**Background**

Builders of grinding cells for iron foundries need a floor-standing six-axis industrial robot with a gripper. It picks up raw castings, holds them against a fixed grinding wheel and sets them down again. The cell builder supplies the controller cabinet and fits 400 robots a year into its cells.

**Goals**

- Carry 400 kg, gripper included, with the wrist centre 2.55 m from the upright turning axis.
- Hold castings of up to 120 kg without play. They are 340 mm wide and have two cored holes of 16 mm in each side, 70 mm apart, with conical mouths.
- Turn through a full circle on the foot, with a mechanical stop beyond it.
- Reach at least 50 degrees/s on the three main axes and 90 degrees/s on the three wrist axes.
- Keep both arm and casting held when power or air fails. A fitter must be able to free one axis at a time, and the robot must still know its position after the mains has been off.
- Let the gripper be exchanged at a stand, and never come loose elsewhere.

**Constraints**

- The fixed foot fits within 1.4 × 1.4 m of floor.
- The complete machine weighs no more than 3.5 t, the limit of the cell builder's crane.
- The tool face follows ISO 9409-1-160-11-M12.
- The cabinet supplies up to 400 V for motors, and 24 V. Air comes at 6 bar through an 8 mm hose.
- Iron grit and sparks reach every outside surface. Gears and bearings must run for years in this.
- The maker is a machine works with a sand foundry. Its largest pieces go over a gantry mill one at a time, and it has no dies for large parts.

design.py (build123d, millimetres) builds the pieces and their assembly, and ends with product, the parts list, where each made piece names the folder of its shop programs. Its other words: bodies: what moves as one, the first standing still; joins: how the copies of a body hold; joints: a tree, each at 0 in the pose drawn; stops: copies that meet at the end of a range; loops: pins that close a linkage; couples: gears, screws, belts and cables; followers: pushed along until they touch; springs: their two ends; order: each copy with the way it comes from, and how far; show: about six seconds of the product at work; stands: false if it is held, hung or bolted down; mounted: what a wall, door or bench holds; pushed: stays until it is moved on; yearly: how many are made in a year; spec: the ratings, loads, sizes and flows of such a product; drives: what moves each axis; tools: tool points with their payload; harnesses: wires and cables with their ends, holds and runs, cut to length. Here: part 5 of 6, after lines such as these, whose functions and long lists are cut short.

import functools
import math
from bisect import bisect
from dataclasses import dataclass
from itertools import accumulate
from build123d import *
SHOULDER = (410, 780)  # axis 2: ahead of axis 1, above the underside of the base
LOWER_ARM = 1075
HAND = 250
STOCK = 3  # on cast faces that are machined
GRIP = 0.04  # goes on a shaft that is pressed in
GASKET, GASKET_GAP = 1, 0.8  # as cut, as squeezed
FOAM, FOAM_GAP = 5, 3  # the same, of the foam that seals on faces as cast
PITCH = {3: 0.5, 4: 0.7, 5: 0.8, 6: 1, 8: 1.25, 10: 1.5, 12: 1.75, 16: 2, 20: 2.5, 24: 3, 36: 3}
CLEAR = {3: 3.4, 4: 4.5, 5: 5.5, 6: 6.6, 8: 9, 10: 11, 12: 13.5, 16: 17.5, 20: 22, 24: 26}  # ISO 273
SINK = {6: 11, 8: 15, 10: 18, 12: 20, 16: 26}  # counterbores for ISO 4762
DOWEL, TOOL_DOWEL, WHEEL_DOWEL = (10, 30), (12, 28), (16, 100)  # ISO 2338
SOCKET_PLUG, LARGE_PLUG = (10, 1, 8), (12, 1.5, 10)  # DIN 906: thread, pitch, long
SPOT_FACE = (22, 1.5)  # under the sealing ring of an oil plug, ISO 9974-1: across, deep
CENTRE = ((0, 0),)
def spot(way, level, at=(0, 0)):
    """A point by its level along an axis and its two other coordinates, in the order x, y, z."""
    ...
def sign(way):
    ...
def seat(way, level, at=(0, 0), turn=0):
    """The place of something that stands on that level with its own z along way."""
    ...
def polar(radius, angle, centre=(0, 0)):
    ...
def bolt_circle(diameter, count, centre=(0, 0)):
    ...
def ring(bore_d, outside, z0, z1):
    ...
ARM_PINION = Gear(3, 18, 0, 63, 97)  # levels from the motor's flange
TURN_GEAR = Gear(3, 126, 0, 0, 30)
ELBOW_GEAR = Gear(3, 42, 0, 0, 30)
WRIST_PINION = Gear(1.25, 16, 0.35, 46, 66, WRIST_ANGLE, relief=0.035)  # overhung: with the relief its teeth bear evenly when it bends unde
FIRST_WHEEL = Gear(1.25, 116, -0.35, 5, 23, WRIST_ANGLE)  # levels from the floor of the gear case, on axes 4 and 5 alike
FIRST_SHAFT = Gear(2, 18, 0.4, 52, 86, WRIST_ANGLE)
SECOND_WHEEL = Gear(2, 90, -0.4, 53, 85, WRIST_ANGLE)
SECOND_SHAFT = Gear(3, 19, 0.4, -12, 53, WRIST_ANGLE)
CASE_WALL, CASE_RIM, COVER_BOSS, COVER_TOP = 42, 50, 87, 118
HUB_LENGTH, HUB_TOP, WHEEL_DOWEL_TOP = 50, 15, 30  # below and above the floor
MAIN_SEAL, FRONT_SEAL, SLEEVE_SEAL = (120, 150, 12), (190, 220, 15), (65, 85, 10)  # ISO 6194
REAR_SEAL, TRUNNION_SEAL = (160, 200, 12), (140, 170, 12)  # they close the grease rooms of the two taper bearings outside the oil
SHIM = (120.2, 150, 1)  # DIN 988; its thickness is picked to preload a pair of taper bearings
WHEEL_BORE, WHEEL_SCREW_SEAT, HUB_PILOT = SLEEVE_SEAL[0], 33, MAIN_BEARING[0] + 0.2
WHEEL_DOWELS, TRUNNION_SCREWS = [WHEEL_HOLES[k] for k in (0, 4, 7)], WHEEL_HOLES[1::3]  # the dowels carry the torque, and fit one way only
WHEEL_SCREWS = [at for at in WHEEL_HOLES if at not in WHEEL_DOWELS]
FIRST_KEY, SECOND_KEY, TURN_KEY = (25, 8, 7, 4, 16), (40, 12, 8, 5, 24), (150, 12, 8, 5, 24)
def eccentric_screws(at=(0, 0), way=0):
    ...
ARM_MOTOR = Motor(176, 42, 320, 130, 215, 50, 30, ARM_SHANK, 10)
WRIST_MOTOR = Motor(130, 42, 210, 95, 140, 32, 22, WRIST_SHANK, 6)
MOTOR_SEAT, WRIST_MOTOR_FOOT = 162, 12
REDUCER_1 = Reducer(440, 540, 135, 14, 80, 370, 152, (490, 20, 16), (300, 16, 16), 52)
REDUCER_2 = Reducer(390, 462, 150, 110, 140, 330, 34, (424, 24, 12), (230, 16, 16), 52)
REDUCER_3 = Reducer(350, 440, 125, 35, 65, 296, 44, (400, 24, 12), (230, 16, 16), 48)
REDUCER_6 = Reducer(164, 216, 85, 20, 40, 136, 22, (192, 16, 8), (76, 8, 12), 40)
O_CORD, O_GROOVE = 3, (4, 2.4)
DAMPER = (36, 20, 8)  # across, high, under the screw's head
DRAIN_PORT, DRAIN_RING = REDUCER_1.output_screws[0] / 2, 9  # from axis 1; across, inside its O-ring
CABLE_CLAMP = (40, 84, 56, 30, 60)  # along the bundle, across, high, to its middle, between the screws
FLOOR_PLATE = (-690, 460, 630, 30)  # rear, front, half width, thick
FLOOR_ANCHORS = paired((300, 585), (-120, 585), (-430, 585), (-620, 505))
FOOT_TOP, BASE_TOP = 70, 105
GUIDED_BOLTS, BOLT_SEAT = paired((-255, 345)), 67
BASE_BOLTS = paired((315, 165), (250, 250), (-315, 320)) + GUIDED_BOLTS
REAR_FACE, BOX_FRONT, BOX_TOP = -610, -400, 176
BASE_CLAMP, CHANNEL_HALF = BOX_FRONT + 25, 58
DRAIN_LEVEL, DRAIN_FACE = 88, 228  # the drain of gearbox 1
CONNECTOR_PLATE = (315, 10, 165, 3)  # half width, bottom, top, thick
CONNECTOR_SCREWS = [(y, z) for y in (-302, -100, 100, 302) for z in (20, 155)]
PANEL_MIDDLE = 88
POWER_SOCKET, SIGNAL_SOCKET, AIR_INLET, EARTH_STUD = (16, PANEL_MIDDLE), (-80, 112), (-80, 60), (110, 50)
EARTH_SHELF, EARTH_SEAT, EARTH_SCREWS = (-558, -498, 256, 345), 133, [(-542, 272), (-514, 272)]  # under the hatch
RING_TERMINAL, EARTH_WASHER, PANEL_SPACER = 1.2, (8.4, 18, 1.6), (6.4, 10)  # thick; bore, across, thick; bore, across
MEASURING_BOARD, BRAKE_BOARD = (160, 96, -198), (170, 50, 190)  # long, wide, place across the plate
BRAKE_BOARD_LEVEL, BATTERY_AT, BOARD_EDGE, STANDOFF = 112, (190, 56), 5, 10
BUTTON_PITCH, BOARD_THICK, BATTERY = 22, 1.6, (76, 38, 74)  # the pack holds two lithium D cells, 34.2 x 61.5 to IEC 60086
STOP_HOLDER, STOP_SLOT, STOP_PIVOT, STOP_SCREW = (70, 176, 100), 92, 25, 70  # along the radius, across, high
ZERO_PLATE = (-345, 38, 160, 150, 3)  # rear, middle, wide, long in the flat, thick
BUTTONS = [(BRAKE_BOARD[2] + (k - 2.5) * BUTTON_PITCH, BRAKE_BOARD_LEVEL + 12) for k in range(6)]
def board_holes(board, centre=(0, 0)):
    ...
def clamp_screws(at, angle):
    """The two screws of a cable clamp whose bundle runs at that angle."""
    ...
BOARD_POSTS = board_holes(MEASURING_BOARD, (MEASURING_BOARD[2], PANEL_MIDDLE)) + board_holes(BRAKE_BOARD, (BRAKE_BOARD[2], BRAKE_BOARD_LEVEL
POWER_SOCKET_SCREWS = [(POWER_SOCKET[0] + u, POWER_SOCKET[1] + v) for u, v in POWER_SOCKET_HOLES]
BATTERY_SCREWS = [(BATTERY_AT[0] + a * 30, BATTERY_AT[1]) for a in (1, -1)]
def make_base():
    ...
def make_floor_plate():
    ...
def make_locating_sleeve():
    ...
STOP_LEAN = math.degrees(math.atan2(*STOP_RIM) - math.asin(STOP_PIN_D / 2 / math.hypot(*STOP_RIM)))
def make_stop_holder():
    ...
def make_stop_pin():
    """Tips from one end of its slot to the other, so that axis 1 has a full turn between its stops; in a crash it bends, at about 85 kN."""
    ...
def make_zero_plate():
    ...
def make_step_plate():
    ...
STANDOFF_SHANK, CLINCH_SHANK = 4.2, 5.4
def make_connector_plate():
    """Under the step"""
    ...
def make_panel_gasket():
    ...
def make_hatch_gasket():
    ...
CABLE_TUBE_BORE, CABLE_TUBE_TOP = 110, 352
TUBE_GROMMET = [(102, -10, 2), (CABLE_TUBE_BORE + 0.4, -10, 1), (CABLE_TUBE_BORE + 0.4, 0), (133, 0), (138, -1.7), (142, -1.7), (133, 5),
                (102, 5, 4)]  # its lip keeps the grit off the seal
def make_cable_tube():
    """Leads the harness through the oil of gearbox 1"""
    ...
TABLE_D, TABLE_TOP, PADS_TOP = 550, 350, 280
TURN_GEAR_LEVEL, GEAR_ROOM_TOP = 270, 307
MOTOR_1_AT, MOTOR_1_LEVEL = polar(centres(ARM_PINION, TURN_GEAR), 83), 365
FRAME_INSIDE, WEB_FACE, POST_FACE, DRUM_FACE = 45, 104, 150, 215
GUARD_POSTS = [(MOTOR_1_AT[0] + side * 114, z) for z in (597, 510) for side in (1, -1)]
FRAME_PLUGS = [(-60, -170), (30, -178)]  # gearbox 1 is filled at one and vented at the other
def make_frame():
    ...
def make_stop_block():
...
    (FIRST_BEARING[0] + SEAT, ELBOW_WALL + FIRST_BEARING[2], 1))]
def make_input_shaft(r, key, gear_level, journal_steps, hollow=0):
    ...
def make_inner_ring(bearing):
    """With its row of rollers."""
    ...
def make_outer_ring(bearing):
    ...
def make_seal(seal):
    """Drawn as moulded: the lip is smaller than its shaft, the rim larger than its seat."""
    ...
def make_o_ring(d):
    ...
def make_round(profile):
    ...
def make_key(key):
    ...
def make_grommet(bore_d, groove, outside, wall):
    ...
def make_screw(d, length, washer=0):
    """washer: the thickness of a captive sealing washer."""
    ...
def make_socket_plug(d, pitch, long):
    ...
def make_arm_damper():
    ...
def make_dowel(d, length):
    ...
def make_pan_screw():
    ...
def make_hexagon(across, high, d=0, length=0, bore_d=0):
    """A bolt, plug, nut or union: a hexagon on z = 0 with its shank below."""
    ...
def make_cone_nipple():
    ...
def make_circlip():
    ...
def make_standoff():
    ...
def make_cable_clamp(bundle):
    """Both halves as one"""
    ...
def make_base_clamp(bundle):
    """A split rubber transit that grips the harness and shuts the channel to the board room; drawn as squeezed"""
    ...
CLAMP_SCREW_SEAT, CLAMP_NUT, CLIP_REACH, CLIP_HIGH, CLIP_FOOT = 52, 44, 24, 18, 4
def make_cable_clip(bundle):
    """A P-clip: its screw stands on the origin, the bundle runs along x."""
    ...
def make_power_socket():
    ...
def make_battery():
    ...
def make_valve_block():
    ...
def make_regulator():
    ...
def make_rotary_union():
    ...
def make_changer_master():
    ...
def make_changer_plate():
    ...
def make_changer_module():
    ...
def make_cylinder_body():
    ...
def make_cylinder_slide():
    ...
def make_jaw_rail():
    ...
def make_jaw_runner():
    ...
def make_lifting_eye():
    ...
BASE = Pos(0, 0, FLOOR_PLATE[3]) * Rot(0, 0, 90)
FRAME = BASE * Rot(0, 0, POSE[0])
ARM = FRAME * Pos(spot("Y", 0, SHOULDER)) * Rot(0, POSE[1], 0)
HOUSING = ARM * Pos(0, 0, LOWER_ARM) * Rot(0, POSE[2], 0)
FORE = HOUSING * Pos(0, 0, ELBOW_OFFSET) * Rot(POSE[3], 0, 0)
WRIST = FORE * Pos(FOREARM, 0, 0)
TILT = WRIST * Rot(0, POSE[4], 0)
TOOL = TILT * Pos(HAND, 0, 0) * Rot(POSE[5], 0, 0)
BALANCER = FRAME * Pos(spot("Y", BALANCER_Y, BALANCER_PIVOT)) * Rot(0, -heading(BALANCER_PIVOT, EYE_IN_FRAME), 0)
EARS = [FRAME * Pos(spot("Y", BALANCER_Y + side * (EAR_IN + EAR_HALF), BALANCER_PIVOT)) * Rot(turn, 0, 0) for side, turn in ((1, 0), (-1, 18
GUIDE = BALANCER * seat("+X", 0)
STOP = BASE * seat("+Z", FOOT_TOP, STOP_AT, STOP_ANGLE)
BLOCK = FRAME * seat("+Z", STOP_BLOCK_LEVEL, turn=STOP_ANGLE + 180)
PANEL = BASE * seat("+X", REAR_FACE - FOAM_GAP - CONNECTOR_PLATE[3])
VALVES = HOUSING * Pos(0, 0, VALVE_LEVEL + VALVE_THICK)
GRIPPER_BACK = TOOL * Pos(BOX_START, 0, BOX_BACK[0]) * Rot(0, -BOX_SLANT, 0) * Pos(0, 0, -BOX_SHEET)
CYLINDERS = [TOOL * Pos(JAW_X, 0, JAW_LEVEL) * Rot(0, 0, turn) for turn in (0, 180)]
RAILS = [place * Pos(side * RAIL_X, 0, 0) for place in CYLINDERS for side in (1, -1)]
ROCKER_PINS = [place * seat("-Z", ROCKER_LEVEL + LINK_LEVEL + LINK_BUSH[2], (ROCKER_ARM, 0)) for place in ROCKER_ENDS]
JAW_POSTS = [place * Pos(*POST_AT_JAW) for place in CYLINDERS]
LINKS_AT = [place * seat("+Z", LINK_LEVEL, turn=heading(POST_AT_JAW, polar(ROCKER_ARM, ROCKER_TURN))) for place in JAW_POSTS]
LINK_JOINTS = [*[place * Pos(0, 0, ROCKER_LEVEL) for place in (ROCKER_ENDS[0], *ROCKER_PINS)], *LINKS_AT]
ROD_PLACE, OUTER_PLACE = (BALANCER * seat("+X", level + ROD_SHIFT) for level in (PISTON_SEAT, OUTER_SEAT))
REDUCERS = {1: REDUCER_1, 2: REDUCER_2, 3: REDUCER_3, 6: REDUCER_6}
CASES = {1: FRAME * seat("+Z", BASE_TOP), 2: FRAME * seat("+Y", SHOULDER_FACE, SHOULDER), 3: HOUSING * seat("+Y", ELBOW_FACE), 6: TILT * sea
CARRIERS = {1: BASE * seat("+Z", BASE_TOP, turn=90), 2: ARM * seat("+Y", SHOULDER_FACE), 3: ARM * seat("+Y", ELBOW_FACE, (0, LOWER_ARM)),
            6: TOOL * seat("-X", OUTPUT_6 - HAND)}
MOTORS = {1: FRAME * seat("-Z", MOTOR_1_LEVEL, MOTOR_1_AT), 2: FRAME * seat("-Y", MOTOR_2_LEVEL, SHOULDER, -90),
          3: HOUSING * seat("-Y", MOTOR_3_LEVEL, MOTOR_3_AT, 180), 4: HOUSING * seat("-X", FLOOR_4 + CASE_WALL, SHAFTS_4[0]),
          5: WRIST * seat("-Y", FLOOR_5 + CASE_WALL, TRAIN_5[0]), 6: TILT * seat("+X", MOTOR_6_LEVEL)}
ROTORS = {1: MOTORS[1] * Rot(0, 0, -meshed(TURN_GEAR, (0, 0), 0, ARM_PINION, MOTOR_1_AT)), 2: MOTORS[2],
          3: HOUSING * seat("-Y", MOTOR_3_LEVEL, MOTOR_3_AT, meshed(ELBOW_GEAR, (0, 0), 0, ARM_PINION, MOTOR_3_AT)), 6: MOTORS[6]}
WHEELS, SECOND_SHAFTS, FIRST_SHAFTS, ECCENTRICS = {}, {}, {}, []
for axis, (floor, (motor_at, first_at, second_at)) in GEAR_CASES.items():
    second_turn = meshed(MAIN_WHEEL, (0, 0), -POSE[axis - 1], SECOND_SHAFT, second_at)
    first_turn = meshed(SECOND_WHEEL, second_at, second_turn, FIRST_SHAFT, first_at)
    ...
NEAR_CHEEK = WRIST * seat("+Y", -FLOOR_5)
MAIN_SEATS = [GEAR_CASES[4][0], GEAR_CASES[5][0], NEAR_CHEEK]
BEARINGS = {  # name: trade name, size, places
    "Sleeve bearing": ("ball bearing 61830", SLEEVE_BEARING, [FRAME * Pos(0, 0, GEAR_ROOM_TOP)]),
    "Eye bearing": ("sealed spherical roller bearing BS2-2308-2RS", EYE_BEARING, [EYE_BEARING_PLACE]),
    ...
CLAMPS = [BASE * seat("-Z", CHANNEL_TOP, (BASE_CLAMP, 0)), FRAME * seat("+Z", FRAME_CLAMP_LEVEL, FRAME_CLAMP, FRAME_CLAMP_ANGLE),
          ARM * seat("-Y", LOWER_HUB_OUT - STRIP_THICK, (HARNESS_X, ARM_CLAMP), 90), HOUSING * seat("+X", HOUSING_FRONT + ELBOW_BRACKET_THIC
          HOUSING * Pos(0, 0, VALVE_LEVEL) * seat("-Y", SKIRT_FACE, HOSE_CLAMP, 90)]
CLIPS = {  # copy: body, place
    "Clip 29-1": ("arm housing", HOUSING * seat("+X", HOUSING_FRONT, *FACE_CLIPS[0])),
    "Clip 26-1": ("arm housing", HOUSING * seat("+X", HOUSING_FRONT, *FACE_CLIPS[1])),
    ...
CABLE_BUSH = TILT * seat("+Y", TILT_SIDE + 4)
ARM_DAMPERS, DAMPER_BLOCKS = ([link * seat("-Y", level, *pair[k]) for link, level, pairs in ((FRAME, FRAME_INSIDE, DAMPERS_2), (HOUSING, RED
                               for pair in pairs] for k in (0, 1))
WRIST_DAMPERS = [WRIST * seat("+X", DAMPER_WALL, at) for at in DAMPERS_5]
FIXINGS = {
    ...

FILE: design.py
    **{f"motor {k}": ("M8x25", body, MOTORS[k], "-Z", -WRIST_MOTOR_FOOT, MOTOR_6_SCREWS)
       for k, body in ((4, "arm housing"), (5, "forearm"), (6, "tilt housing"))},

    "motor lid": ("M6x20", "arm housing", HOUSING, "+Y", MOTOR_BOX_FACE + LID_THICK, LID_SCREWS),
    "cover 4": ("M8x40", "arm housing", HOUSING, "-X", FLOOR_4 - COVER_SCREW_SEAT, CASE_4_SCREWS),
    "cable cap": ("M6x20", "arm housing", HOUSING, "-X", CAP_SEAT - 9, CAP_SCREWS),
    "cable anchor": ("M6x12", "arm housing", HOUSING, "-X", CAP_SEAT - ANCHOR[2], ANCHOR_SCREWS),
    "elbow bracket": ("M10x30", "arm housing", HOUSING, "+X", HOUSING_FRONT + ELBOW_BRACKET_THICK, ELBOW_BRACKET_SCREWS),
    "valve plate": ("M10x20", "arm housing", VALVES, "+Z", 0, VALVE_SCREWS),
    "hose post": ("M10x20", "arm housing", VALVES, "-Z", -VALVE_THICK, [POST_AT, SHORT_POST_AT]),
    "valves": ("M8x20", "arm housing", VALVES, "-Z", -VALVE_THICK, VALVE_BLOCK_SCREWS + REGULATOR_SCREWS),
    **{f"wheel {k}": ("M12x110 sealed", body, WHEELS[k], "+Z", WHEEL_SCREW_SEAT, WHEEL_SCREWS) for k, body in ((4, "forearm"), (5, "tilt housing"))},
    **{f"eccentric {n + 1}": ("M5x12", ("arm housing", "forearm")[n // 2], place, "-Z", 0, eccentric_screws()) for n, place in enumerate(ECCENTRICS)},
    "seal carrier": ("M6x30", "forearm", NEAR_CHEEK, "+Z", SEAL_CARRIER_TOP, SEAL_CARRIER_SCREWS),
    "wrist": ("M12x50", "forearm", FORE, "-X", WRIST_JOINT - TUBE_FLANGE[1], WRIST_SCREWS),
    "cover 5": ("M8x40", "forearm", WRIST, "-Y", FLOOR_5 - COVER_SCREW_SEAT, CASE_5_SCREWS),
    "wrist cover": ("M8x30", "forearm", WRIST, "+Y", DOME_SCREW_SEAT, DOME_SCREWS),
    "trunnion": ("M12x90", "tilt housing", TILT, "+Y", HUB_TOP - FLOOR_5, TRUNNION_SCREWS),
    "tilt cap": ("M6x20", "tilt housing", TILT, "-X", TILT_REAR - 9, TILT_CAP_SCREWS),
    "case 6": ("M8x45", "tilt housing", TILT, "+X", STAY_FACE, bolt_circle(*REDUCER_6.case_screws[:2])),
    "rotary union": ("M6x20", "tilt housing", TILT, "+X", UNION_SCREW_SEAT, UNION_SCREWS),
    "tool flange": ("M12x30", "flange", TOOL, "+X", -20, bolt_circle(*REDUCER_6.output_screws[:2])),
    "tool changer": ("M12x40", "flange", TOOL, "+X", 22, TOOL_HOLES[1::2]),
    "gripper": ("M12x100", "flange", TOOL, "+X", BOX_START + BOX_LID, RISER_SCREWS),
    "rocker pivot": ("M8x20", "flange", CYLINDERS[0], "-Z", PLATE_BACK - PIVOT_FLANGE[1], PIVOT_SCREWS),
    "back sheet": ("M6x16", "flange", GRIPPER_BACK, "-Z", 0, BACK_SHEET_SCREWS),
    **{f"{name} {n}": (size, body.format(n), place, way, level, places) for n, place in enumerate(CYLINDERS, 1) for name, size, body, way, level, places in (
        ("cylinder", "M10x30", "flange", "+Z", CYLINDER_SCREW_SEAT, CYLINDER_SCREWS), ("rails", "M8x25", "flange", "+Z", RAIL_SCREW_SEAT, RAIL_SCREWS),
        ("runners", "M8x40", "jaw {}", "+Z", JAW_FOOT, RUNNER_SCREWS), ("jaw", "M12x50", "jaw {}", "-Z", RUNNER[3], JAW_SCREWS),
        ("jaw rod", "M12x70", "jaw {}", "-Y", ROD_SCREW_SEAT, [(0, ROD_LEVEL)]))},
    "clamp 1": ("M8x65", "base", BASE, "+Z", FOOT_TOP + STOCK, clamp_screws((BASE_CLAMP, 0), 0)),
    **{f"clamp {k}": (size, body, CLAMPS[k - 1], "+Z", CLAMP_SCREW_SEAT, clamp_screws((0, 0), 0))
       for size, k, body in (("M8x70", 2, "frame"), ("M8x70", 3, "lower arm"), ("M8x60", 4, "arm housing"), ("M8x60", 5, "arm housing"))},
    **{copy: ("M6x10" if copy == "Clip 10-1" else "M6x16", body, place, "+Z", CLIP_FOOT, CENTRE) for copy, (body, place) in CLIPS.items()},
}
SCREW_SIZES, SEALING_WASHER = sorted({fixing[0] for fixing in FIXINGS.values()}), 1.5


def screw_numbers(size):
    return [int(number) for number in size.split()[0][1:].split("x")]


def screws(size):
    screw = make_screw(*screw_numbers(size), SEALING_WASHER * size.endswith("sealed"))
    return [frame * seat(way, level, at) * screw for its, body, frame, way, level, places in FIXINGS.values() if its == size for at in places]


def placed(piece, places):
    return [place * piece for place in places]


def dowels(size, places):
    return placed(Pos(0, 0, -size[1] / 2) * make_dowel(*size), places)


def clips(bundle):
    return placed(make_cable_clip(bundle), [place for copy, (body, place) in CLIPS.items() if copy.startswith(f"Clip {bundle}-")])


def in_reducer(k, piece, *shares):
    return [CARRIERS[k] * Pos(0, 0, share * REDUCERS[k].high) * piece for share in shares]


def cranks(k):
    return placed(make_crank(REDUCERS[k]), [CARRIERS[k] * Pos(*polar(crank_circle(REDUCERS[k]) / 2, 120 * n)) for n in range(3)])


def output_seal(k):
    r = REDUCERS[k]
    return CASES[k] * Pos(0, 0, 6) * make_seal((r.carrier, race(r), round(0.08 * r.high)))


def make_board(board):
    with BuildPart() as card:
        with BuildSketch():
            Rectangle(*board[:2])
            with Locations(*board_holes(board)):
                Circle(1.6, mode=Mode.SUBTRACT)
        extrude(amount=BOARD_THICK)
    return card.part


OIL_PLUGS = [*[("frame", FRAME * seat("+Z", TABLE_TOP, at)) for at in FRAME_PLUGS],
             *[("frame", FRAME * Pos(spot("Y", 0, SHOULDER)) * seat("+Y", SHOULDER_COVER_FACE, at)) for at in SHOULDER_PLUGS],
             *[("arm housing", HOUSING * seat("+Y", DRUM_NEAR, at)) for at in HOUSING_PLUGS],
             *[("arm housing", HOUSING * seat("-X", COVER_4_REAR, at)) for at in COVER_4_PLUGS],
             *[("forearm", WRIST * seat("-Y", FLOOR_5 - COVER_TOP, at)) for at in COVER_5_PLUGS]]
SOCKET_PLUGS = [*[HOUSING * seat("-X", FLOOR_4_PLUGS, at) for at in MOTOR_4_SCREWS], *[WRIST * seat(*side, at) for side in CHEEK_PLUGS for at in CHEEK_HOLES],
                *[TILT * seat(*plug) for plug in TILT_PLUGS], BASE * seat("+X", DRAIN_FACE, (0, DRAIN_LEVEL)),
                HOUSING * seat(*FRONT_VENT), WRIST * seat(*TRUNNION_VENT), GUIDE * seat(*GUIDE_PLUG) * Pos(0, 0, -0.5)]
COVER_DOWELS = [*[HOUSING * seat("-X", FLOOR_4 - CASE_RIM, at) for at in CASE_4_DOWELS], *[WRIST * seat("-Y", FLOOR_5 - CASE_RIM, at) for at in CASE_5_DOWELS]]
CAP_PLACE = HOUSING * seat("-X", CAP_SEAT, TUBE_AXIS)
LAMP_PLACE = HOUSING * seat("+Z", LAMP_LEVEL, LAMP_AT)
EARTH_LEVEL = CONNECTOR_PLATE[3] + 5.2  # the ring terminal lies between two nuts
O_DEPTH = Pos(0, 0, -O_GROOVE[1] / 2)

if __name__ == "__main__":
    arm_motors, wrist_motors = [MOTORS[k] for k in (1, 2, 3)], [MOTORS[k] for k in (4, 5, 6)]
    module, key = make_changer_module(), make_key(SECOND_KEY)
    inner = {name: placed(make_inner_ring(size), places) for name, (trade, size, places) in BEARINGS.items()}
    outer = {name: placed(make_outer_ring(size), places) for name, (trade, size, places) in BEARINGS.items()}
    turn_gear, elbow_gear = CASES[1] * Pos(0, 0, TURN_GEAR_LEVEL - BASE_TOP), CASES[3] * Pos(0, 0, ELBOW_GEAR_LEVEL - ELBOW_FACE)
    board_level = CONNECTOR_PLATE[3] + STANDOFF
    assembly = Compound(children=[
        BASE * make_floor_plate(),  # Floor plate-1
        *placed(make_hexagon(30, 12.5, 20, FLOOR_PLATE[3]), [BASE * Pos(*at) for at in FLOOR_ANCHORS]),  # Anchor bolt
        BASE * make_base(),  # Base-1
        *placed(make_locating_sleeve(), [BASE * Pos(*at) for at in GUIDED_BOLTS]),  # Locating sleeve
        *placed(ring(25, 44, 0, 4), [BASE * Pos(*at, BOLT_SEAT) for at in BASE_BOLTS]),  # Base washer
        *placed(make_hexagon(36, 15, 24, 100), [BASE * Pos(*at, BOLT_SEAT + 4) for at in BASE_BOLTS]),  # Base bolt
        BASE * Pos(0, 0, BOX_TOP) * make_step_plate(),  # Step plate-1
        BASE * Pos(0, 0, BOX_TOP - (FOAM + FOAM_GAP) / 2) * make_hatch_gasket(),  # Hatch gasket-1
        STOP * make_stop_holder(),  # Stop holder-1
        STOP * Pos(0, 0, STOP_PIVOT) * Rot(-STOP_LEAN, 0, 0) * make_stop_pin(),  # Stop pin-1
        BLOCK * make_stop_block(),  # Stop block-1
        BASE * Pos(*ZERO_PLATE[:2], FOOT_TOP + STOCK) * make_zero_plate(),  # Zero plate-1
        BASE * make_cable_tube(),  # Cable tube-1
        BASE * Pos(0, 0, CABLE_TUBE_TOP) * make_round(TUBE_GROMMET),  # Tube grommet-1
        PANEL * make_connector_plate(),  # Connector plate-1
        PANEL * Pos(0, 0, CONNECTOR_PLATE[3] - (FOAM - FOAM_GAP) / 2) * make_panel_gasket(),  # Panel gasket-1
        PANEL * seat("-Z", 0, POWER_SOCKET) * make_power_socket(),  # Power socket-1
        *placed(make_round([(4, -0.9), (CLINCH_SHANK, -0.9), (CLINCH_SHANK, 0), (7.9, 0), (7.9, 2), (4, 2)]), [PANEL * Pos(*at, CONNECTOR_PLATE[3]) for at in POWER_SOCKET_SCREWS]),  # Clinch nut
        PANEL * Pos(*EARTH_STUD) * make_round([(0, 0), (6, 0), (6, 16, 0.6), (0, 16)]),  # Earth stud-1
        *placed(make_hexagon(10, 5.2, bore_d=6), [PANEL * Pos(*EARTH_STUD, z) for z in (CONNECTOR_PLATE[3], EARTH_LEVEL + RING_TERMINAL)]),  # Earth nut
        *placed(ring(*EARTH_WASHER[:2], 0, EARTH_WASHER[2]), [BASE * Pos(*at, EARTH_SEAT + RING_TERMINAL) for at in EARTH_SCREWS]),  # Earth washer
        *placed(ring(*PANEL_SPACER, 0, FOAM_GAP), [PANEL * Pos(*at, CONNECTOR_PLATE[3]) for at in CONNECTOR_SCREWS]),  # Panel spacer
        PANEL * seat("-Z", 0, SIGNAL_SOCKET) * make_round([(0, -14), (25, -14), (25, 0), (32, 0), (32, 4), (23, 4), (23, 22), (18, 22), (18, 8), (0, 8)]),  # Signal socket-1
        PANEL * seat("+Z", CONNECTOR_PLATE[3], SIGNAL_SOCKET) * make_hexagon(30, 4, bore_d=25),  # Socket nut-1
        PANEL * seat("-Z", 0, AIR_INLET) * make_hexagon(22, 18, 16, 16, 6),  # Air inlet-1
        PANEL * seat("+Z", CONNECTOR_PLATE[3], AIR_INLET) * make_hexagon(22, 5, bore_d=16),  # Inlet nut-1
        *placed(make_standoff(), [PANEL * seat("+Z", CONNECTOR_PLATE[3], at) for at in BOARD_POSTS]),  # Standoff
        PANEL * Pos(MEASURING_BOARD[2], PANEL_MIDDLE, board_level) * make_board(MEASURING_BOARD),  # Measuring board-1
        PANEL * Pos(BRAKE_BOARD[2], BRAKE_BOARD_LEVEL, board_level) * make_board(BRAKE_BOARD),  # Brake board-1
        *placed(make_round([(0, -5), (14, -5, 2), (14, 0), (10, 0), (10, 3), (13, 3), (13, 4.5), (5, 4.5), (5, 5.5), (0, 5.5)]), [PANEL * Pos(*at) for at in BUTTONS]),  # Button cap
        PANEL * seat("+Z", CONNECTOR_PLATE[3], BATTERY_AT) * make_battery(),  # Battery-1
        CASES[1] * make_reducer_case(REDUCER_1),  # Reducer 1 case-1
        CARRIERS[1] * make_carrier(REDUCER_1),  # Reducer 1 carrier-1
        *in_reducer(1, make_cycloid_disc(REDUCER_1), 0.355, 0.505),  # Reducer 1 disc
        *in_reducer(1, make_reducer_bearing(REDUCER_1), 0.18, 0.67),  # Reducer 1 bearing
        *cranks(1),  # Reducer 1 crank
        output_seal(1),  # Reducer 1 seal-1
        CASES[1] * Pos(0, 0, REDUCER_1.flange_to) * O_DEPTH * make_o_ring(REDUCER_1.body),  # Reducer 1 ring-1
        CARRIERS[1] * Pos(0, 0, O_GROOVE[1] / 2) * make_o_ring(REDUCER_1.hollow),  # Carrier ring-1
        CARRIERS[1] * Pos(0, -DRAIN_PORT, O_GROOVE[1] / 2) * make_o_ring(DRAIN_RING),  # Drain ring-1
        CASES[2] * make_reducer_case(REDUCER_2),  # Reducer 2 case-1
        CARRIERS[2] * make_carrier(REDUCER_2),  # Reducer 2 carrier-1
        *in_reducer(2, make_cycloid_disc(REDUCER_2), 0.355, 0.505),  # Reducer 2 disc
        *in_reducer(2, make_reducer_bearing(REDUCER_2), 0.18, 0.67),  # Reducer 2 bearing
        *cranks(2),  # Reducer 2 crank
        output_seal(2),  # Reducer 2 seal-1
        CASES[2] * Pos(0, 0, REDUCER_2.flange_to) * O_DEPTH * make_o_ring(REDUCER_2.body),  # Reducer 2 ring-1
        CASES[3] * make_reducer_case(REDUCER_3),  # Reducer 3 case-1
        CARRIERS[3] * make_carrier(REDUCER_3),  # Reducer 3 carrier-1
        *in_reducer(3, make_cycloid_disc(REDUCER_3), 0.355, 0.505),  # Reducer 3 disc
        *in_reducer(3, make_reducer_bearing(REDUCER_3), 0.18, 0.67),  # Reducer 3 bearing
        *cranks(3),  # Reducer 3 crank
        output_seal(3),  # Reducer 3 seal-1
        CASES[3] * Pos(0, 0, REDUCER_3.flange_to) * O_DEPTH * make_o_ring(REDUCER_3.body),  # Reducer 3 ring-1
        CASES[6] * make_reducer_case(REDUCER_6),  # Reducer 6 case-1
        CARRIERS[6] * make_carrier(REDUCER_6),  # Reducer 6 carrier-1
        *in_reducer(6, make_cycloid_disc(REDUCER_6), 0.355, 0.505),  # Reducer 6 disc
        *in_reducer(6, make_reducer_bearing(REDUCER_6), 0.18, 0.67),  # Reducer 6 bearing
        *cranks(6),  # Reducer 6 crank
        output_seal(6),  # Reducer 6 seal-1
        CASES[6] * Pos(0, 0, REDUCER_6.flange_to) * O_DEPTH * make_o_ring(REDUCER_6.body),  # Reducer 6 ring-1
        CASES[1] * make_input_shaft(REDUCER_1, TURN_KEY, TURN_GEAR_LEVEL - BASE_TOP, TURN_JOURNAL, 124),  # Reducer 1 input-1
        MOTORS[2] * make_input_gear(REDUCER_2, ARM_MOTOR, INPUT_ENDS[2]),  # Reducer 2 input-1
        CASES[3] * make_input_shaft(REDUCER_3, SECOND_KEY, ELBOW_GEAR_LEVEL - ELBOW_FACE, ELBOW_JOURNAL),  # Reducer 3 input-1
        MOTORS[6] * make_input_gear(REDUCER_6, WRIST_MOTOR, INPUT_ENDS[6]),  # Reducer 6 input-1
        *placed(make_motor_case(ARM_MOTOR), arm_motors[:2]),  # Arm motor
        MOTORS[3] * make_elbow_motor(),  # Elbow motor-1
        *placed(make_stator(ARM_MOTOR), arm_motors),  # Arm stator
        *placed(make_brake(ARM_MOTOR), arm_motors),  # Arm brake
        *placed(make_resolver(ARM_MOTOR), arm_motors),  # Arm resolver
        *placed(make_rotor(ARM_MOTOR), [ROTORS[k] for k in (1, 2, 3)]),  # Arm rotor
        *placed(make_o_ring(ARM_MOTOR.spigot), [place * O_DEPTH for place in arm_motors]),  # Arm motor ring
        *placed(make_motor_case(WRIST_MOTOR), wrist_motors),  # Wrist motor
        *placed(make_stator(WRIST_MOTOR), wrist_motors),  # Wrist stator
        *placed(make_brake(WRIST_MOTOR), wrist_motors),  # Wrist brake
        *placed(make_resolver(WRIST_MOTOR), wrist_motors),  # Wrist resolver
        *placed(make_rotor(WRIST_MOTOR), [ROTORS[k] for k in (4, 5, 6)]),  # Wrist rotor
        *placed(make_o_ring(WRIST_MOTOR.spigot), [place * O_DEPTH for place in wrist_motors]),  # Wrist motor ring
        *placed(make_pinion(ARM_PINION_BLANK, ARM_PINION_CUTS, ARM_PINION, ARM_MOTOR), [ROTORS[1], ROTORS[3]]),  # Arm pinion
        turn_gear * make_wheel(TURN_GEAR, TURN_KEY, TURN_GEAR_CUTS),  # Centre gear-1
        elbow_gear * make_wheel(ELBOW_GEAR, SECOND_KEY),  # Elbow gear-1
        *placed(make_pinion(WRIST_PINION_BLANK, WRIST_PINION_CUTS, WRIST_PINION, WRIST_MOTOR), [ROTORS[4], ROTORS[5]]),  # Wrist pinion
        *placed(make_wheel(FIRST_WHEEL, FIRST_KEY), FIRST_SHAFTS.values()),  # First wheel
        *placed(make_pinion_shaft(FIRST_SHAFT_BLANK, FIRST_SHAFT, FIRST_KEY, middle(FIRST_WHEEL)), FIRST_SHAFTS.values()),  # First shaft
        *placed(make_wheel(SECOND_WHEEL, SECOND_KEY, blank=SECOND_WHEEL_BLANK), SECOND_SHAFTS.values()),  # Second wheel
        *placed(make_pinion_shaft(SECOND_SHAFT_BLANK, SECOND_SHAFT, SECOND_KEY, SECOND_KEY_LEVEL), SECOND_SHAFTS.values()),  # Second shaft
        *placed(make_eccentric(), ECCENTRICS),  # Eccentric
        *placed(make_main_wheel(), WHEELS.values()),  # Main wheel
        *placed(make_wheel_hub(), WHEELS.values()),  # Wheel hub
        *dowels(WHEEL_DOWEL, [place * Pos(*at, WHEEL_DOWEL_TOP - WHEEL_DOWEL[1] / 2) for place in WHEELS.values() for at in WHEEL_DOWELS]),  # Wheel dowel
        *placed(make_key(FIRST_KEY), [place * Pos(0, 0, middle(FIRST_WHEEL)) for place in FIRST_SHAFTS.values()]),  # Small key
        *placed(key, [place * Pos(0, 0, SECOND_KEY_LEVEL) for place in SECOND_SHAFTS.values()]),  # Key
        turn_gear * Pos((TURN_KEY[0] - SECOND_KEY[0]) / 2, 0, middle(TURN_GEAR)) * key,  # Key-3
        elbow_gear * Pos(0, 0, middle(ELBOW_GEAR)) * key,  # Key-4
        *inner["Sleeve bearing"],  # Sleeve bearing inner
        *outer["Sleeve bearing"],  # Sleeve bearing outer
        *inner["Eye bearing"],  # Eye bearing inner
        *outer["Eye bearing"],  # Eye bearing outer
        *inner["Ear bearing"],  # Ear bearing inner
        *outer["Ear bearing"],  # Ear bearing outer
        *inner["Front bearing"],  # Front bearing inner
        *outer["Front bearing"],  # Front bearing outer
        *inner["Main bearing"],  # Main bearing inner
        *outer["Main bearing"],  # Main bearing outer
        *placed(ring(*SHIM[:2], SHIM_LEVEL, HUB_SHOULDER), MAIN_SEATS),  # Shim
        *inner["First bearing"],  # First bearing inner
        *outer["First bearing"],  # First bearing outer
        *inner["Second bearing"],  # Second bearing inner
        *outer["Second bearing"],  # Second bearing outer
        *placed(make_seal(MAIN_SEAL), [*[p * Pos(0, 0, -CASE_WALL) for p in MAIN_SEATS], FRAME * seat("-Z", TABLE_TOP - 6)]),  # Main seal
        FORE * seat("-X", HOUSING_FRONT) * make_seal(FRONT_SEAL),  # Front seal-1
        FORE * seat("+X", REAR_SEAL_SEAT) * make_seal(REAR_SEAL),  # Rear seal-1
        NEAR_CHEEK * make_seal_carrier(),  # Seal carrier-1
        NEAR_CHEEK * seat("-Z", SEAL_CARRIER_TOP) * make_seal(TRUNNION_SEAL),  # Trunnion seal-1
        HOUSING * seat("+X", CAP_SEAT, TUBE_AXIS) * make_seal(SLEEVE_SEAL),  # Sleeve seal-1
        WHEELS[5] * make_round([(0, 42), (59, 42), (59, 35), (WHEEL_BORE + 0.3, 35, 0.5), (WHEEL_BORE + 0.3, 45), (0, 45)]),  # Sealing cap-1
        *placed(make_hexagon(17, 6, 12, 10), [place * Pos(0, 0, -SPOT_FACE[1]) for body, place in OIL_PLUGS]),  # Oil plug
        *placed(make_socket_plug(*SOCKET_PLUG), SOCKET_PLUGS),  # Socket plug
        *placed(make_socket_plug(*LARGE_PLUG), [HOUSING * seat("+X", *plug) for plug in KEY_PLUGS]),  # Key hole plug
        *placed(make_socket_plug(*LARGE_PLUG), [WRIST * seat("-X", FORK_WALL, at) for at in FORK_PLUGS]),  # Wall plug
        *dowels(DOWEL, COVER_DOWELS),  # Cover dowel
        *dowels(DOWEL, [FORE * seat("+X", WRIST_JOINT, WRIST_DOWEL)]),  # Wrist dowel
        *placed(make_round([(CLEAR[8], 0), (DAMPER[0], 0), (*DAMPER[:2], 2), (SINK[8], DAMPER[1]), (SINK[8], DAMPER[2]), (CLEAR[8], DAMPER[2])]), WRIST_DAMPERS),  # Damper

        *placed(make_arm_damper(), ARM_DAMPERS),  # Arm damper
        *placed(make_damper_block(), DAMPER_BLOCKS),  # Damper block
        FRAME * make_frame(),  # Frame-1
        FRAME * Pos(spot("Y", 0, SHOULDER)) * make_shoulder_cover(),  # Shoulder cover-1
        *placed(make_guard_post(), [FRAME * seat("+Y", WEB_FACE, at) for at in GUARD_POSTS]),  # Guard post
        FRAME * seat("+Y", GUARD_BACK + GUARD_LEDGE, (MOTOR_1_AT[0], GUARD_BOTTOM), -90) * make_motor_guard(),  # Motor guard-1
        *placed(make_balancer_ear(), EARS),  # Balancer ear
        *placed(make_seal(EAR_SEAL), [ear * seat("-Y", EAR_SEAL[2] + 1 - EAR_HALF) for ear in EARS]),  # Ear seal
        BALANCER * make_balancer_barrel(),  # Balancer barrel-1
        BALANCER * seat("-X", BARREL_REAR) * make_balancer_plate(),  # Balancer plate-1
        BALANCER * seat("-X", BARREL_REAR - REAR_PLATE[1]) * make_balancer_cap(),  # Balancer cap-1
        GUIDE * make_rod_guide(),  # Rod guide-1
        *placed(ring(BUSH_BORE, BUSH[1] + 2 * GRIP, 0, BUSH[2]), [BALANCER * seat("+X", GUIDE_END), BALANCER * seat("-X", WIPER_SEAT)]),  # Bush
        BALANCER * seat("+X", WIPER_SEAT) * make_seal(WIPER),  # Rod wiper-1
        ROD_PLACE * make_balancer_rod(),  # Balancer rod-1
        BALANCER * seat("+X", ROD_SHIFT) * make_piston(),  # Piston-1
        BALANCER * seat("-X", PISTON_BACK + ROD_SHIFT) * make_hexagon(55, 18, bore_d=ROD_THREAD),  # Piston nut-1
        OUTER_PLACE * make_spring(OUTER_SPRING),  # Outer spring-1
        ROD_PLACE * make_spring(INNER_SPRING),  # Inner spring-1
        BALANCER * Pos(EYE_LEVEL, 0, 0) * make_rod_eye(),  # Rod eye-1
        *placed(make_hexagon(7, 3, 6, 6, 2), [BALANCER * Pos(EYE_LEVEL, 0, EYE_R), *[ear * seat("-X", -EAR_R, EAR_NIPPLE) for ear in EARS]]),  # Grease nipple
        *placed(make_cone_nipple(), [HOUSING * seat(*FRONT_NIPPLE), WRIST * seat(*TRUNNION_NIPPLE) * Pos(0, 0, 1), GUIDE * seat(*GUIDE_NIPPLE)]),  # Cone nipple
        ARM * make_lower_arm(),  # Lower arm-1
        ARM * seat("+Y", 0, EYE_PIN_AT) * make_eye_pin(),  # Eye pin-1
        ARM * seat("+Y", 0, EYE_PIN_AT) * make_pin_sleeve(),  # Pin sleeve-1
        ARM * seat("-Y", LOWER_HUB_OUT) * make_lower_hub_cover(),  # Lower hub cover-1
        ARM * seat("-Y", UPPER_HUB_OUT, (0, LOWER_ARM)) * make_upper_hub_cover(),  # Upper hub cover-1
        ARM * seat("-Y", UPPER_HUB_OUT, (0, LOWER_ARM)) * make_grommet(*ELBOW_GROMMET, HUB_COVER_THICK),  # Elbow grommet-1
        ARM * seat("-Y", LOWER_HUB_OUT) * make_harness_strip(),  # Harness strip-1
        ARM * make_cable_guard(),  # Cable guard-1
        *placed(make_round(GUARD_BUSH), [ARM * seat("-Y", GUARD_SEAT, at) for at in GUARD_SCREWS]),  # Guard bush
        *placed(make_pan_screw(), [ARM * seat("-Y", SHIELD_FACE - 1, at) for at in GUARD_SCREWS]),  # Guard screw
        HOUSING * make_arm_housing(),  # Arm housing-1
        HOUSING * make_motor_lid(),  # Motor lid-1
        HOUSING * seat("-Y", MOTOR_BOX_FACE + GASKET) * make_lid_gasket(),  # Lid gasket-1
        HOUSING * make_rear_gear_cover(),  # Rear gear cover-1
        CAP_PLACE * seat("+Z", 0, (0, -ANCHOR_END), 90) * make_cable_anchor(),  # Cable anchor-1
        CAP_PLACE * make_cable_cap(),  # Cable cap-1
        CAP_PLACE * make_cap_gasket(),  # Cap gasket-1
        CAP_PLACE * seat("+Y", CAP_BOSS - 0.5, (0, CAP_INLET)) * make_round(CAP_GROMMET),  # Cap grommet-1
        HOUSING * seat("-X", MOTOR_BOX[1] - 3, MOTOR_4_INLET) * make_grommet(*INLET_GROMMET, 19),  # Inlet grommet-1
        HOUSING * seat("+X", HOUSING_FRONT) * make_elbow_bracket(),  # Elbow bracket-1
        LAMP_PLACE * make_round([(0, -11), (10, -11, 1), (10, 0), (30, 0), (30, 24, 2), (24, 24), (24, 70, 5), (0, 70)]),  # Signal lamp-1
        HOUSING * seat("+Z", VALVE_LEVEL, turn=90) * make_valve_plate(),  # Valve plate-1
        VALVES * make_valve_block(),  # Valve block-1
        VALVES * Pos(*REGULATOR_AT) * make_regulator(),  # Regulator-1
        VALVES * Pos(*POST_AT) * make_post(*HOSE_POST),  # Hose post-1
        VALVES * Pos(*SHORT_POST_AT) * make_post(*SHORT_POST),  # Short post-1
        CLAMPS[0] * make_base_clamp(28),  # Base cable clamp-1
        CLAMPS[1] * make_cable_clamp(40),  # Large cable clamp-1
        *placed(make_cable_clamp(32), CLAMPS[2:4]),  # Cable clamp
        CLAMPS[4] * make_cable_clamp(17),  # Hose clamp-1
        *clips(29),  # Clip 29
        *clips(26),  # Clip 26
        *clips(14),  # Clip 14
        *clips(10),  # Clip 10
        *clips(6),  # Clip 6
        CABLE_BUSH * make_round([(10, 0, 2), (WHEEL_BORE + 0.4, 0, 1), (WHEEL_BORE + 0.4, 12, 1), (10, 12, 2)]),  # Cable bush-1
        FORE * seat("+X", 0) * make_forearm_tube(),  # Forearm tube-1
        WHEELS[4] * make_cable_sleeve(),  # Cable sleeve-1
        WRIST * make_wrist_fork(),  # Wrist fork-1
        WRIST * make_wrist_gear_cover(),  # Wrist gear cover-1
        WRIST * make_wrist_cover(),  # Wrist cover-1
        WRIST * seat("-Y", GASKET - FLOOR_5) * make_wrist_gasket(),  # Wrist gasket-1
        TILT * make_tilt_housing(),  # Tilt housing-1
        TILT * seat("+Y", -FLOOR_5) * make_trunnion(),  # Trunnion-1
        TILT * seat("-X", TILT_REAR) * make_tilt_cap(),  # Tilt cap-1
        TILT * seat("-X", TILT_REAR) * make_tilt_gasket(),  # Tilt gasket-1
        TILT * seat("+X", STAY_FACE - STAY_THICK) * make_union_stay(),  # Union stay-1
        TILT * seat("+X", HAND) * make_rotary_union(),  # Rotary union-1
        TOOL * seat("+X", 0) * make_tool_flange(),  # Tool flange-1
        TOOL * seat("+X", -TOOL_DOWEL[1] / 2, TOOL_HOLES[0]) * make_dowel(*TOOL_DOWEL),  # Tool dowel-1
        TOOL * seat("+X", 0) * make_changer_master(),  # Changer master-1
        TOOL * seat("+X", 0) * make_changer_plate(),  # Changer plate-1
        TOOL * seat("+X", 0) * module,  # Air module-1
        TOOL * seat("+X", 0, turn=215) * module,  # Signal module-1
        TOOL * seat("+X", CHANGER[2]) * make_riser_block(),  # Riser block-1
        TOOL * seat("+X", BOX_START) * make_box_top(),  # Box top-1
        TOOL * seat("+X", BOX_END - BOX_WALL) * make_box_bottom(),  # Box bottom-1
        *placed(make_box_side(), [TOOL * seat("-Y", y) for y in (BOX_HALF, -BOX_INSIDE)]),  # Box side
        TOOL * Pos(0, 0, BOX_FACE - BOX_WALL) * make_face_plate(),  # Face plate-1
        GRIPPER_BACK * make_back_sheet(),  # Back sheet-1
        *placed(make_lifting_eye(), [TOOL * Pos(*at, BOX_FACE) for at in LIFTING_EYES]),  # Lifting eye
        *placed(make_cylinder_body(), CYLINDERS),  # Jaw cylinder
        *placed(make_cylinder_slide(), CYLINDERS),  # Jaw slide
        *placed(make_jaw_rail(), RAILS),  # Jaw rail
        *placed(make_jaw_runner(), RAILS),  # Jaw runner
        *placed(make_jaw_carriage(), CYLINDERS),  # Jaw carriage
        *placed(make_jaw(), [place * seat("+X", -JAW_THICK / 2) for place in CYLINDERS]),  # Jaw
        *placed(make_round(JAW_PIN), [place * seat("-Y", JAW_FACE, (0, z)) for place in CYLINDERS for z in JAW_PINS]),  # Jaw pin
        *placed(make_round(JAW_POST), JAW_POSTS),  # Jaw post
        CYLINDERS[0] * make_rocker_pivot(),  # Rocker pivot-1
        LINK_JOINTS[0] * make_lever(ROCKER, ROCKER_CUTS),  # Rocker-1
        *placed(make_round(ROCKER_PIN), ROCKER_PINS),  # Rocker pin
        *placed(make_lever(LINK, LINK_CUTS), LINKS_AT),  # Jaw link
        *placed(ring(LINK_BUSH[0] + GRIP, LINK_BUSH[1] + GRIP, 0, LINK_BUSH[2]), LINK_JOINTS),  # Link bush
        *placed(make_circlip(), [place * Pos(0, 0, -CIRCLIP_GROOVE) for place in LINK_JOINTS]),  # Circlip
        TOOL * make_workpiece(),  # Workpiece-1
        *screws("M3x8"),  # Screw M3x8
        *screws("M4x10"),  # Screw M4x10
        *screws("M5x12"),  # Screw M5x12
        *screws("M6x10"),  # Screw M6x10
        *screws("M6x12"),  # Screw M6x12
        *screws("M6x16"),  # Screw M6x16
        *screws("M6x20"),  # Screw M6x20
        *screws("M6x30"),  # Screw M6x30
        *screws("M6x60"),  # Screw M6x60
        *screws("M6x80"),  # Screw M6x80
        *screws("M8x12"),  # Screw M8x12
        *screws("M8x16"),  # Screw M8x16
        *screws("M8x20"),  # Screw M8x20
        *screws("M8x25"),  # Screw M8x25
        *screws("M8x30"),  # Screw M8x30
        *screws("M8x40"),  # Screw M8x40
        *screws("M8x45"),  # Screw M8x45
        *screws("M8x60"),  # Screw M8x60
        *screws("M8x65"),  # Screw M8x65
        *screws("M8x70"),  # Screw M8x70
        *screws("M10x20"),  # Screw M10x20
        *screws("M10x30"),  # Screw M10x30
        *screws("M10x100"),  # Screw M10x100
        *screws("M10x120"),  # Screw M10x120
        *screws("M12x30"),  # Screw M12x30
        *screws("M12x35"),  # Screw M12x35
        *screws("M12x40"),  # Screw M12x40
        *screws("M12x50"),  # Screw M12x50
        *screws("M12x70"),  # Screw M12x70
        *screws("M12x90"),  # Screw M12x90
        *screws("M12x100"),  # Screw M12x100
        *screws("M12x110 sealed"),  # Screw M12x110 sealed
        *screws("M16x35"),  # Screw M16x35
        *screws("M16x40"),  # Screw M16x40
        *screws("M16x60"),  # Screw M16x60
        *screws("M16x80"),  # Screw M16x80
        *screws("M20x130"),  # Screw M20x130
    ])


# ---------------------------------------------------------------- the product
def point(frame, *at):
    return [round(v, 3) for v in (frame * Pos(*at)).position]


def toward(frame, way):
    way = spot(way, sign(way)) if isinstance(way, str) else Vector(way).normalized()
    return [round(v, 7) for v in (frame * Pos(way)).position - frame.position]


def copies(name, *numbers):
    return [f"{name}-{k}" for k in numbers]


def rings(name, *numbers):
    return copies(f"{name} inner", *numbers) + copies(f"{name} outer", *numbers)


def screw_names(fixing):
    size, before = FIXINGS[fixing][0], 0
    for name, (its, *where, places) in FIXINGS.items():
        if name == fixing:
            return copies(f"Screw {size}", *range(before + 1, before + len(places) + 1))
        before += len(places) * (its == size)


def put(names, frame, way, travel):
    return {"put": [names] if isinstance(names, str) else names, "from": toward(frame, way), "travel": travel}


def screw_in(fixing):
    size, body, frame, way, level, places = FIXINGS[fixing]
    return put(screw_names(fixing), frame, way, screw_numbers(size)[1] + 60)


def group(name, first, *steps):
    return {"group": name, "steps": [{"put": [first] if isinstance(first, str) else first}, *steps]}


def made(material, finish, *names):
    return {name: {"folder": name.lower().replace(" ", "_"), "material": material, "finish": finish} for name in names}


def bought(trade, finish="steel", material="steel", **more):
    return {"bought": trade, "finish": finish, "material": material, **more}


def threads(d, way, start, end, places=CENTRE, pitch=0, male=False):
    return [{"male": male, "d": d, "pitch": pitch or PITCH[d], "from": list(spot(way, start, at)), "to": list(spot(way, end, at))} for at in places]


ORANGE, GREY, BLACK, BLUE = "#e8500f paint", "#9aa3ad paint", "#16171a paint", "#2457c5 paint"
IRON, STEEL, STRONG_STEEL, GEAR_STEEL = "ductile iron", "mild steel S235", "structural steel S355", "case-hardening steel 16MnCr5"
ARM_SERVO = "AC servo motor 400 V 48 Nm 7.5 kW with resolver and 24 V brake, thermistor with reinforced insulation"
WRIST_SERVO = "AC servo motor 400 V 21 Nm 4.5 kW with resolver and 24 V brake, thermistor with reinforced insulation"
TOOL_CHANGER = "robot tool changer 500 kg, spring-locked, with rotary union for three air lines, slip ring, air and signal modules"
JAW_CYLINDER = "pneumatic cylinder 80 x 40 with position sensor and a spring rod lock with its own release port"
JAW_GUIDE = "linear guide size 30 with long runner and metal scrapers, 200 long"
PIECES = {
    **made(IRON, ORANGE, "Base", "Frame", "Shoulder cover", "Lower arm", "Arm housing", "Forearm tube", "Wrist fork", "Tilt housing",
           "Balancer barrel", "Balancer ear", "Rod eye", "Rod guide"),
    **made(IRON, "cast iron", "Piston"),
    **made("aluminium A356", ORANGE, "Balancer cap", "Motor lid", "Rear gear cover", "Cable cap", "Wrist gear cover", "Wrist cover", "Tilt cap"),
    **made(GEAR_STEEL, "steel", "Arm pinion", "Centre gear", "Elbow gear", "Wrist pinion", "First wheel", "First shaft", "Second wheel", "Second shaft", "Main wheel",
           "Wheel hub"),
    **made("alloy steel 42CrMo4", "steel", "Balancer rod", "Eye pin", "Pin sleeve", "Trunnion", "Tool flange", "Locating sleeve", "Eccentric", "Jaw pin",
           "Cable tube", "Cable sleeve", "Jaw post", "Rocker pin", "Rocker pivot"),
    **made(STRONG_STEEL, "zinc steel", "Stop pin", "Stop holder", "Stop block"),
    **made(STRONG_STEEL, BLACK, "Floor plate"),
    **made("spring steel", "blackened steel", "Outer spring", "Inner spring"),  # ground bar of 51CrV4, coiled hot, 47 HRC, ends ground, peened and preset
    **made(STEEL, ORANGE, "Balancer plate", "Lower hub cover", "Upper hub cover", "Elbow bracket"),
    **made(STEEL, "zinc steel", "Connector plate", "Harness strip", "Guard post", "Damper block", "Cable anchor", "Rocker", "Jaw link"),
    **made(STEEL, GREY, "Step plate"),
    **made(STEEL, "#c4c2bc paint", "Riser block", "Box top", "Box bottom", "Box side", "Face plate", "Back sheet"),
    **made(STEEL, BLACK, "Motor guard", "Zero plate", "Union stay", "Jaw", "Jaw carriage"),
    **made(STEEL, BLUE, "Valve plate"),
    **made("aluminium 6061-T6", "aluminium", "Hose post", "Short post", "Seal carrier"),
    **made("PP", "black plastic", "Cable guard"),
    **made("rubber NBR", "black rubber", "Lid gasket", "Cap gasket", "Wrist gasket", "Tilt gasket"),
    **made("foam", "black rubber", "Panel gasket", "Hatch gasket"),  # closed-cell EPDM
    **made("FR4", "green plastic", "Measuring board", "Brake board"),
    **{f"Screw {size}": {"bought": f"ISO4762 {size}", "finish": "blackened steel"} for size in SCREW_SIZES if "sealed" not in size},
    "Screw M12x110 sealed": bought("socket cap screw M12x110 with captive hardened sealing washer", "blackened steel",
                                   threads=threads(12, "Z", -72, SEALING_WASHER - 110, male=True)),
    **{name: {"bought": "ISO2338 {}x{}".format(*size)} for name, size in
       (("Cover dowel", DOWEL), ("Wrist dowel", DOWEL), ("Tool dowel", TOOL_DOWEL), ("Wheel dowel", WHEEL_DOWEL))},
    "Clinch nut": {"bought": "CLINCH M4"}, "Earth stud": {"bought": "STUD M6x16"}, "Earth nut": {"bought": "ISO4032 M6"},
    "Shim": bought("shim ring DIN 988 120x150x1"), "Rod wiper": bought("rod wiper NBR 60x70x7", "black rubber", "rubber NBR"),
    **{name: bought(f"taper plug DIN 906 M{d}x{pitch} with thread sealant", "zinc steel", threads=threads(d, "Z", 0, -long, pitch=pitch, male=True))
       for name, (d, pitch, long) in (("Socket plug", SOCKET_PLUG), ("Key hole plug", LARGE_PLUG), ("Wall plug", LARGE_PLUG))},
    "Grease nipple": bought("flush grease nipple DIN 3405 A M6", "zinc steel", threads=threads(6, "Z", 0, -6, male=True)),
    "Cone nipple": bought("grease nipple DIN 71412 A M10x1", "zinc steel", threads=threads(SOCKET_PLUG[0], "Z", 0, -5.5, pitch=SOCKET_PLUG[1], male=True)),
    "Earth washer": bought("serrated contact washer 8.4x18x1.6", "zinc steel"), "Panel spacer": bought("steel spacer 6.4x10x3", "zinc steel"),
    "Link bush": bought("PTFE-lined wrapped bush ISO 3547 20x23x15", "bronze", "phosphor bronze"),
    "Circlip": bought("circlip DIN 471 20x1.2", "blackened steel", "spring steel", flexible=True),
    "Base bolt": {"bought": "ISO4017 M24x100", "finish": "blackened steel"}, "Base washer": {"bought": "ISO7089 M24"},
    "Guard screw": {"bought": "ISO7045 M6x16"}, "Guard bush": bought("knurled brass compression limiter 6.6x13x5 with flange", "brass", "brass"),
    "Anchor bolt": bought("floor anchor bolt M20", "zinc steel", hosted=True),  # what lies in the floor is left off
    **{f"{name} {part}": bought(f"{trade} {size[0]}x{size[1]}x{size[2]}") for name, (trade, size, places) in BEARINGS.items() for part in ("inner", "outer")},
    **{name: bought("radial shaft seal FKM {}x{}x{}".format(*size), "black rubber", "rubber FKM")
       for name, size in (("Main seal", MAIN_SEAL), ("Front seal", FRONT_SEAL), ("Sleeve seal", SLEEVE_SEAL), ("Rear seal", REAR_SEAL),
                          ("Trunnion seal", TRUNNION_SEAL), ("Ear seal", EAR_SEAL))},
    "Sealing cap": bought("sealing cap NBR 65x10", "black rubber", "rubber NBR"),
    "Arm motor": bought(ARM_SERVO, ORANGE, "aluminium", grams=10000), "Elbow motor": bought(ARM_SERVO, BLACK, "aluminium", grams=10000),
    "Wrist motor": bought(WRIST_SERVO, BLACK, "aluminium", grams=3800),
    **{f"{size} {part}": bought(trade, finish, grams=grams)
       for size, trade, masses in (("Arm", ARM_SERVO, (14000, 4500, 300, 8200)), ("Wrist", WRIST_SERVO, (5200, 1800, 200, 3000)))
       for (part, finish), grams in zip((("stator", "copper"), ("brake", "blackened steel"), ("resolver", "brass"), ("rotor", "steel")), masses)},
    **{f"{name} ring": {"bought": f"ORING {d + 5}x{O_CORD}", "material": "rubber NBR"}
       for name, d in (("Arm motor", ARM_MOTOR.spigot), ("Wrist motor", WRIST_MOTOR.spigot), ("Carrier", REDUCER_1.hollow), ("Drain", DRAIN_RING),
                       *[(f"Reducer {k}", r.body) for k, r in REDUCERS.items()])},
    "Key": bought("parallel key DIN 6885 A 12x8x24"), "Small key": bought("parallel key DIN 6885 A 8x7x16"),
    "Bush": bought("POM-lined wrapped bush with grease pockets ISO 3547 60x65x60", "bronze", "phosphor bronze"),
    "Piston nut": bought("thin nut ISO 8675 M36x3 with locking patch", threads=threads(ROD_THREAD, "Z", 18, 0)),
    "Oil plug": bought("screw plug M12x1.5 with sealing ring", "zinc steel", threads=threads(12, "Z", 0, -10, pitch=1.5, male=True)),
    "Damper": bought("polyurethane buffer 36x20 with steel core", "black rubber", "TPU"),
    "Arm damper": bought("polyurethane buffer block 70x60x30, 95 Shore A, with steel sleeve", "black rubber", "TPU"),
    "Power socket": bought("modular heavy-duty panel socket, size 24 B, 500 V, crimp contacts 12 x 40 A, 20 x 16 A and earth", GREY, "aluminium", grams=420),
    "Signal socket": bought("M23 panel feed-through 12 poles", "nickel", "brass", grams=60, threads=threads(25, "Z", 0, -14, pitch=1.5, male=True)),
    "Socket nut": bought("panel nut M25x1.5", "nickel", "brass", threads=threads(25, "Z", 4, 0, pitch=1.5)),
    "Air inlet": bought("bulkhead push-in fitting 8 mm", "brass", "brass", threads=threads(16, "Z", 0, -16, pitch=1, male=True)),
    "Inlet nut": bought("panel nut M16x1", "brass", "brass", threads=threads(16, "Z", 5, 0, pitch=1)),
    "Standoff": bought("knurled press-in standoff M3x10", "zinc steel", threads=threads(3, "Z", STANDOFF, 0)),
    "Button cap": bought("sealing cap for a push button, 10 mm hole", "black rubber", "silicone"),
    "Battery": bought("lithium battery pack 7.2 V 17 Ah in its holder, with fuse and protection diode", "blue plastic", "ABS", grams=240,
                      threads=threads(4, "Z", 0, 10, [(y - BATTERY_AT[0], 0) for y, z in BATTERY_SCREWS])),
    "Elbow grommet": bought("edge grommet 120x132x4", "black rubber", "rubber NBR"),
    "Tube grommet": bought("edge grommet 102x110x15", "black rubber", "rubber NBR"),
    "Cap grommet": bought("split push-in grommet 21x32x14", "black rubber", "rubber NBR"), "Inlet grommet": bought("split grommet 21x25x19", "black rubber", "rubber NBR"),
    "Base cable clamp": bought("split rubber cable transit 120x64x40, bore 28, with steel nut plate", "black rubber", "rubber NBR",
                               threads=threads(8, "Z", CLAMP_NUT, CABLE_CLAMP[2], clamp_screws((0, 0), 0))),
    "Large cable clamp": bought("two-part cable clamp 40", "black plastic", "PP"), "Cable clamp": bought("two-part cable clamp 32", "black plastic", "PP"),
    "Hose clamp": bought("two-part cable clamp 17", "black plastic", "PP"),
    **{name: bought(f"P-{name.lower()}", "black plastic", "PA6") for name in (copy.split("-")[0] for copy in CLIPS)},
    "Cable bush": bought("split cable grommet 10x65x12", "black rubber", "rubber NBR"),
    "Signal lamp": bought("LED signal lamp 24 V 1 W", "white plastic", "PC", grams=70, threads=threads(10, "Z", 0, -11, male=True)),
    "Valve block": bought("fieldbus valve terminal, four bistable 5/2 valves and one spring-return 3/2 valve 24 V 2 W, with check valves, pressure switch and inputs", BLUE, "aluminium", grams=3200,
                          threads=threads(8, "Z", 0, 18, VALVE_BLOCK_SCREWS)),
    "Regulator": bought("air pressure regulator 10 bar", "#1b2450 paint", "aluminium", grams=700, threads=threads(8, "Z", 0, 18, REGULATOR_HOLES)),
    "Changer master": bought(TOOL_CHANGER, BLACK, "aluminium", grams=7500), "Rotary union": bought(TOOL_CHANGER, BLACK, "aluminium", grams=1100),
    "Changer plate": bought(TOOL_CHANGER, "#c8501a paint", "aluminium", grams=5000, threads=threads(12, "Z", CHANGER[2], CHANGER[2] - 30, RISER_SCREWS)),
    "Air module": bought(TOOL_CHANGER, "aluminium", "aluminium", grams=1400), "Signal module": bought(TOOL_CHANGER, BLACK, "aluminium", grams=900),
    "Workpiece": bought("raw iron casting", "#2b3530 paint", "cast iron", prop=True),
    "Lifting eye": bought("lifting eye bolt DIN 580 M12", "blackened steel", threads=threads(12, "Z", 0, -20.5, male=True)),
    "Jaw cylinder": bought(JAW_CYLINDER, "#39444c paint", "aluminium", grams=4200),
    "Jaw slide": bought(JAW_CYLINDER, grams=900, threads=threads(12, "Y", JAW_BACK, JAW_BACK + 25, [(0, ROD_LEVEL)])),
    "Jaw rail": bought(JAW_GUIDE), "Jaw runner": bought(JAW_GUIDE, "blackened steel", threads=threads(8, "Z", RUNNER[3], RUNNER[3] - 12, RUNNER_HOLES)),
}
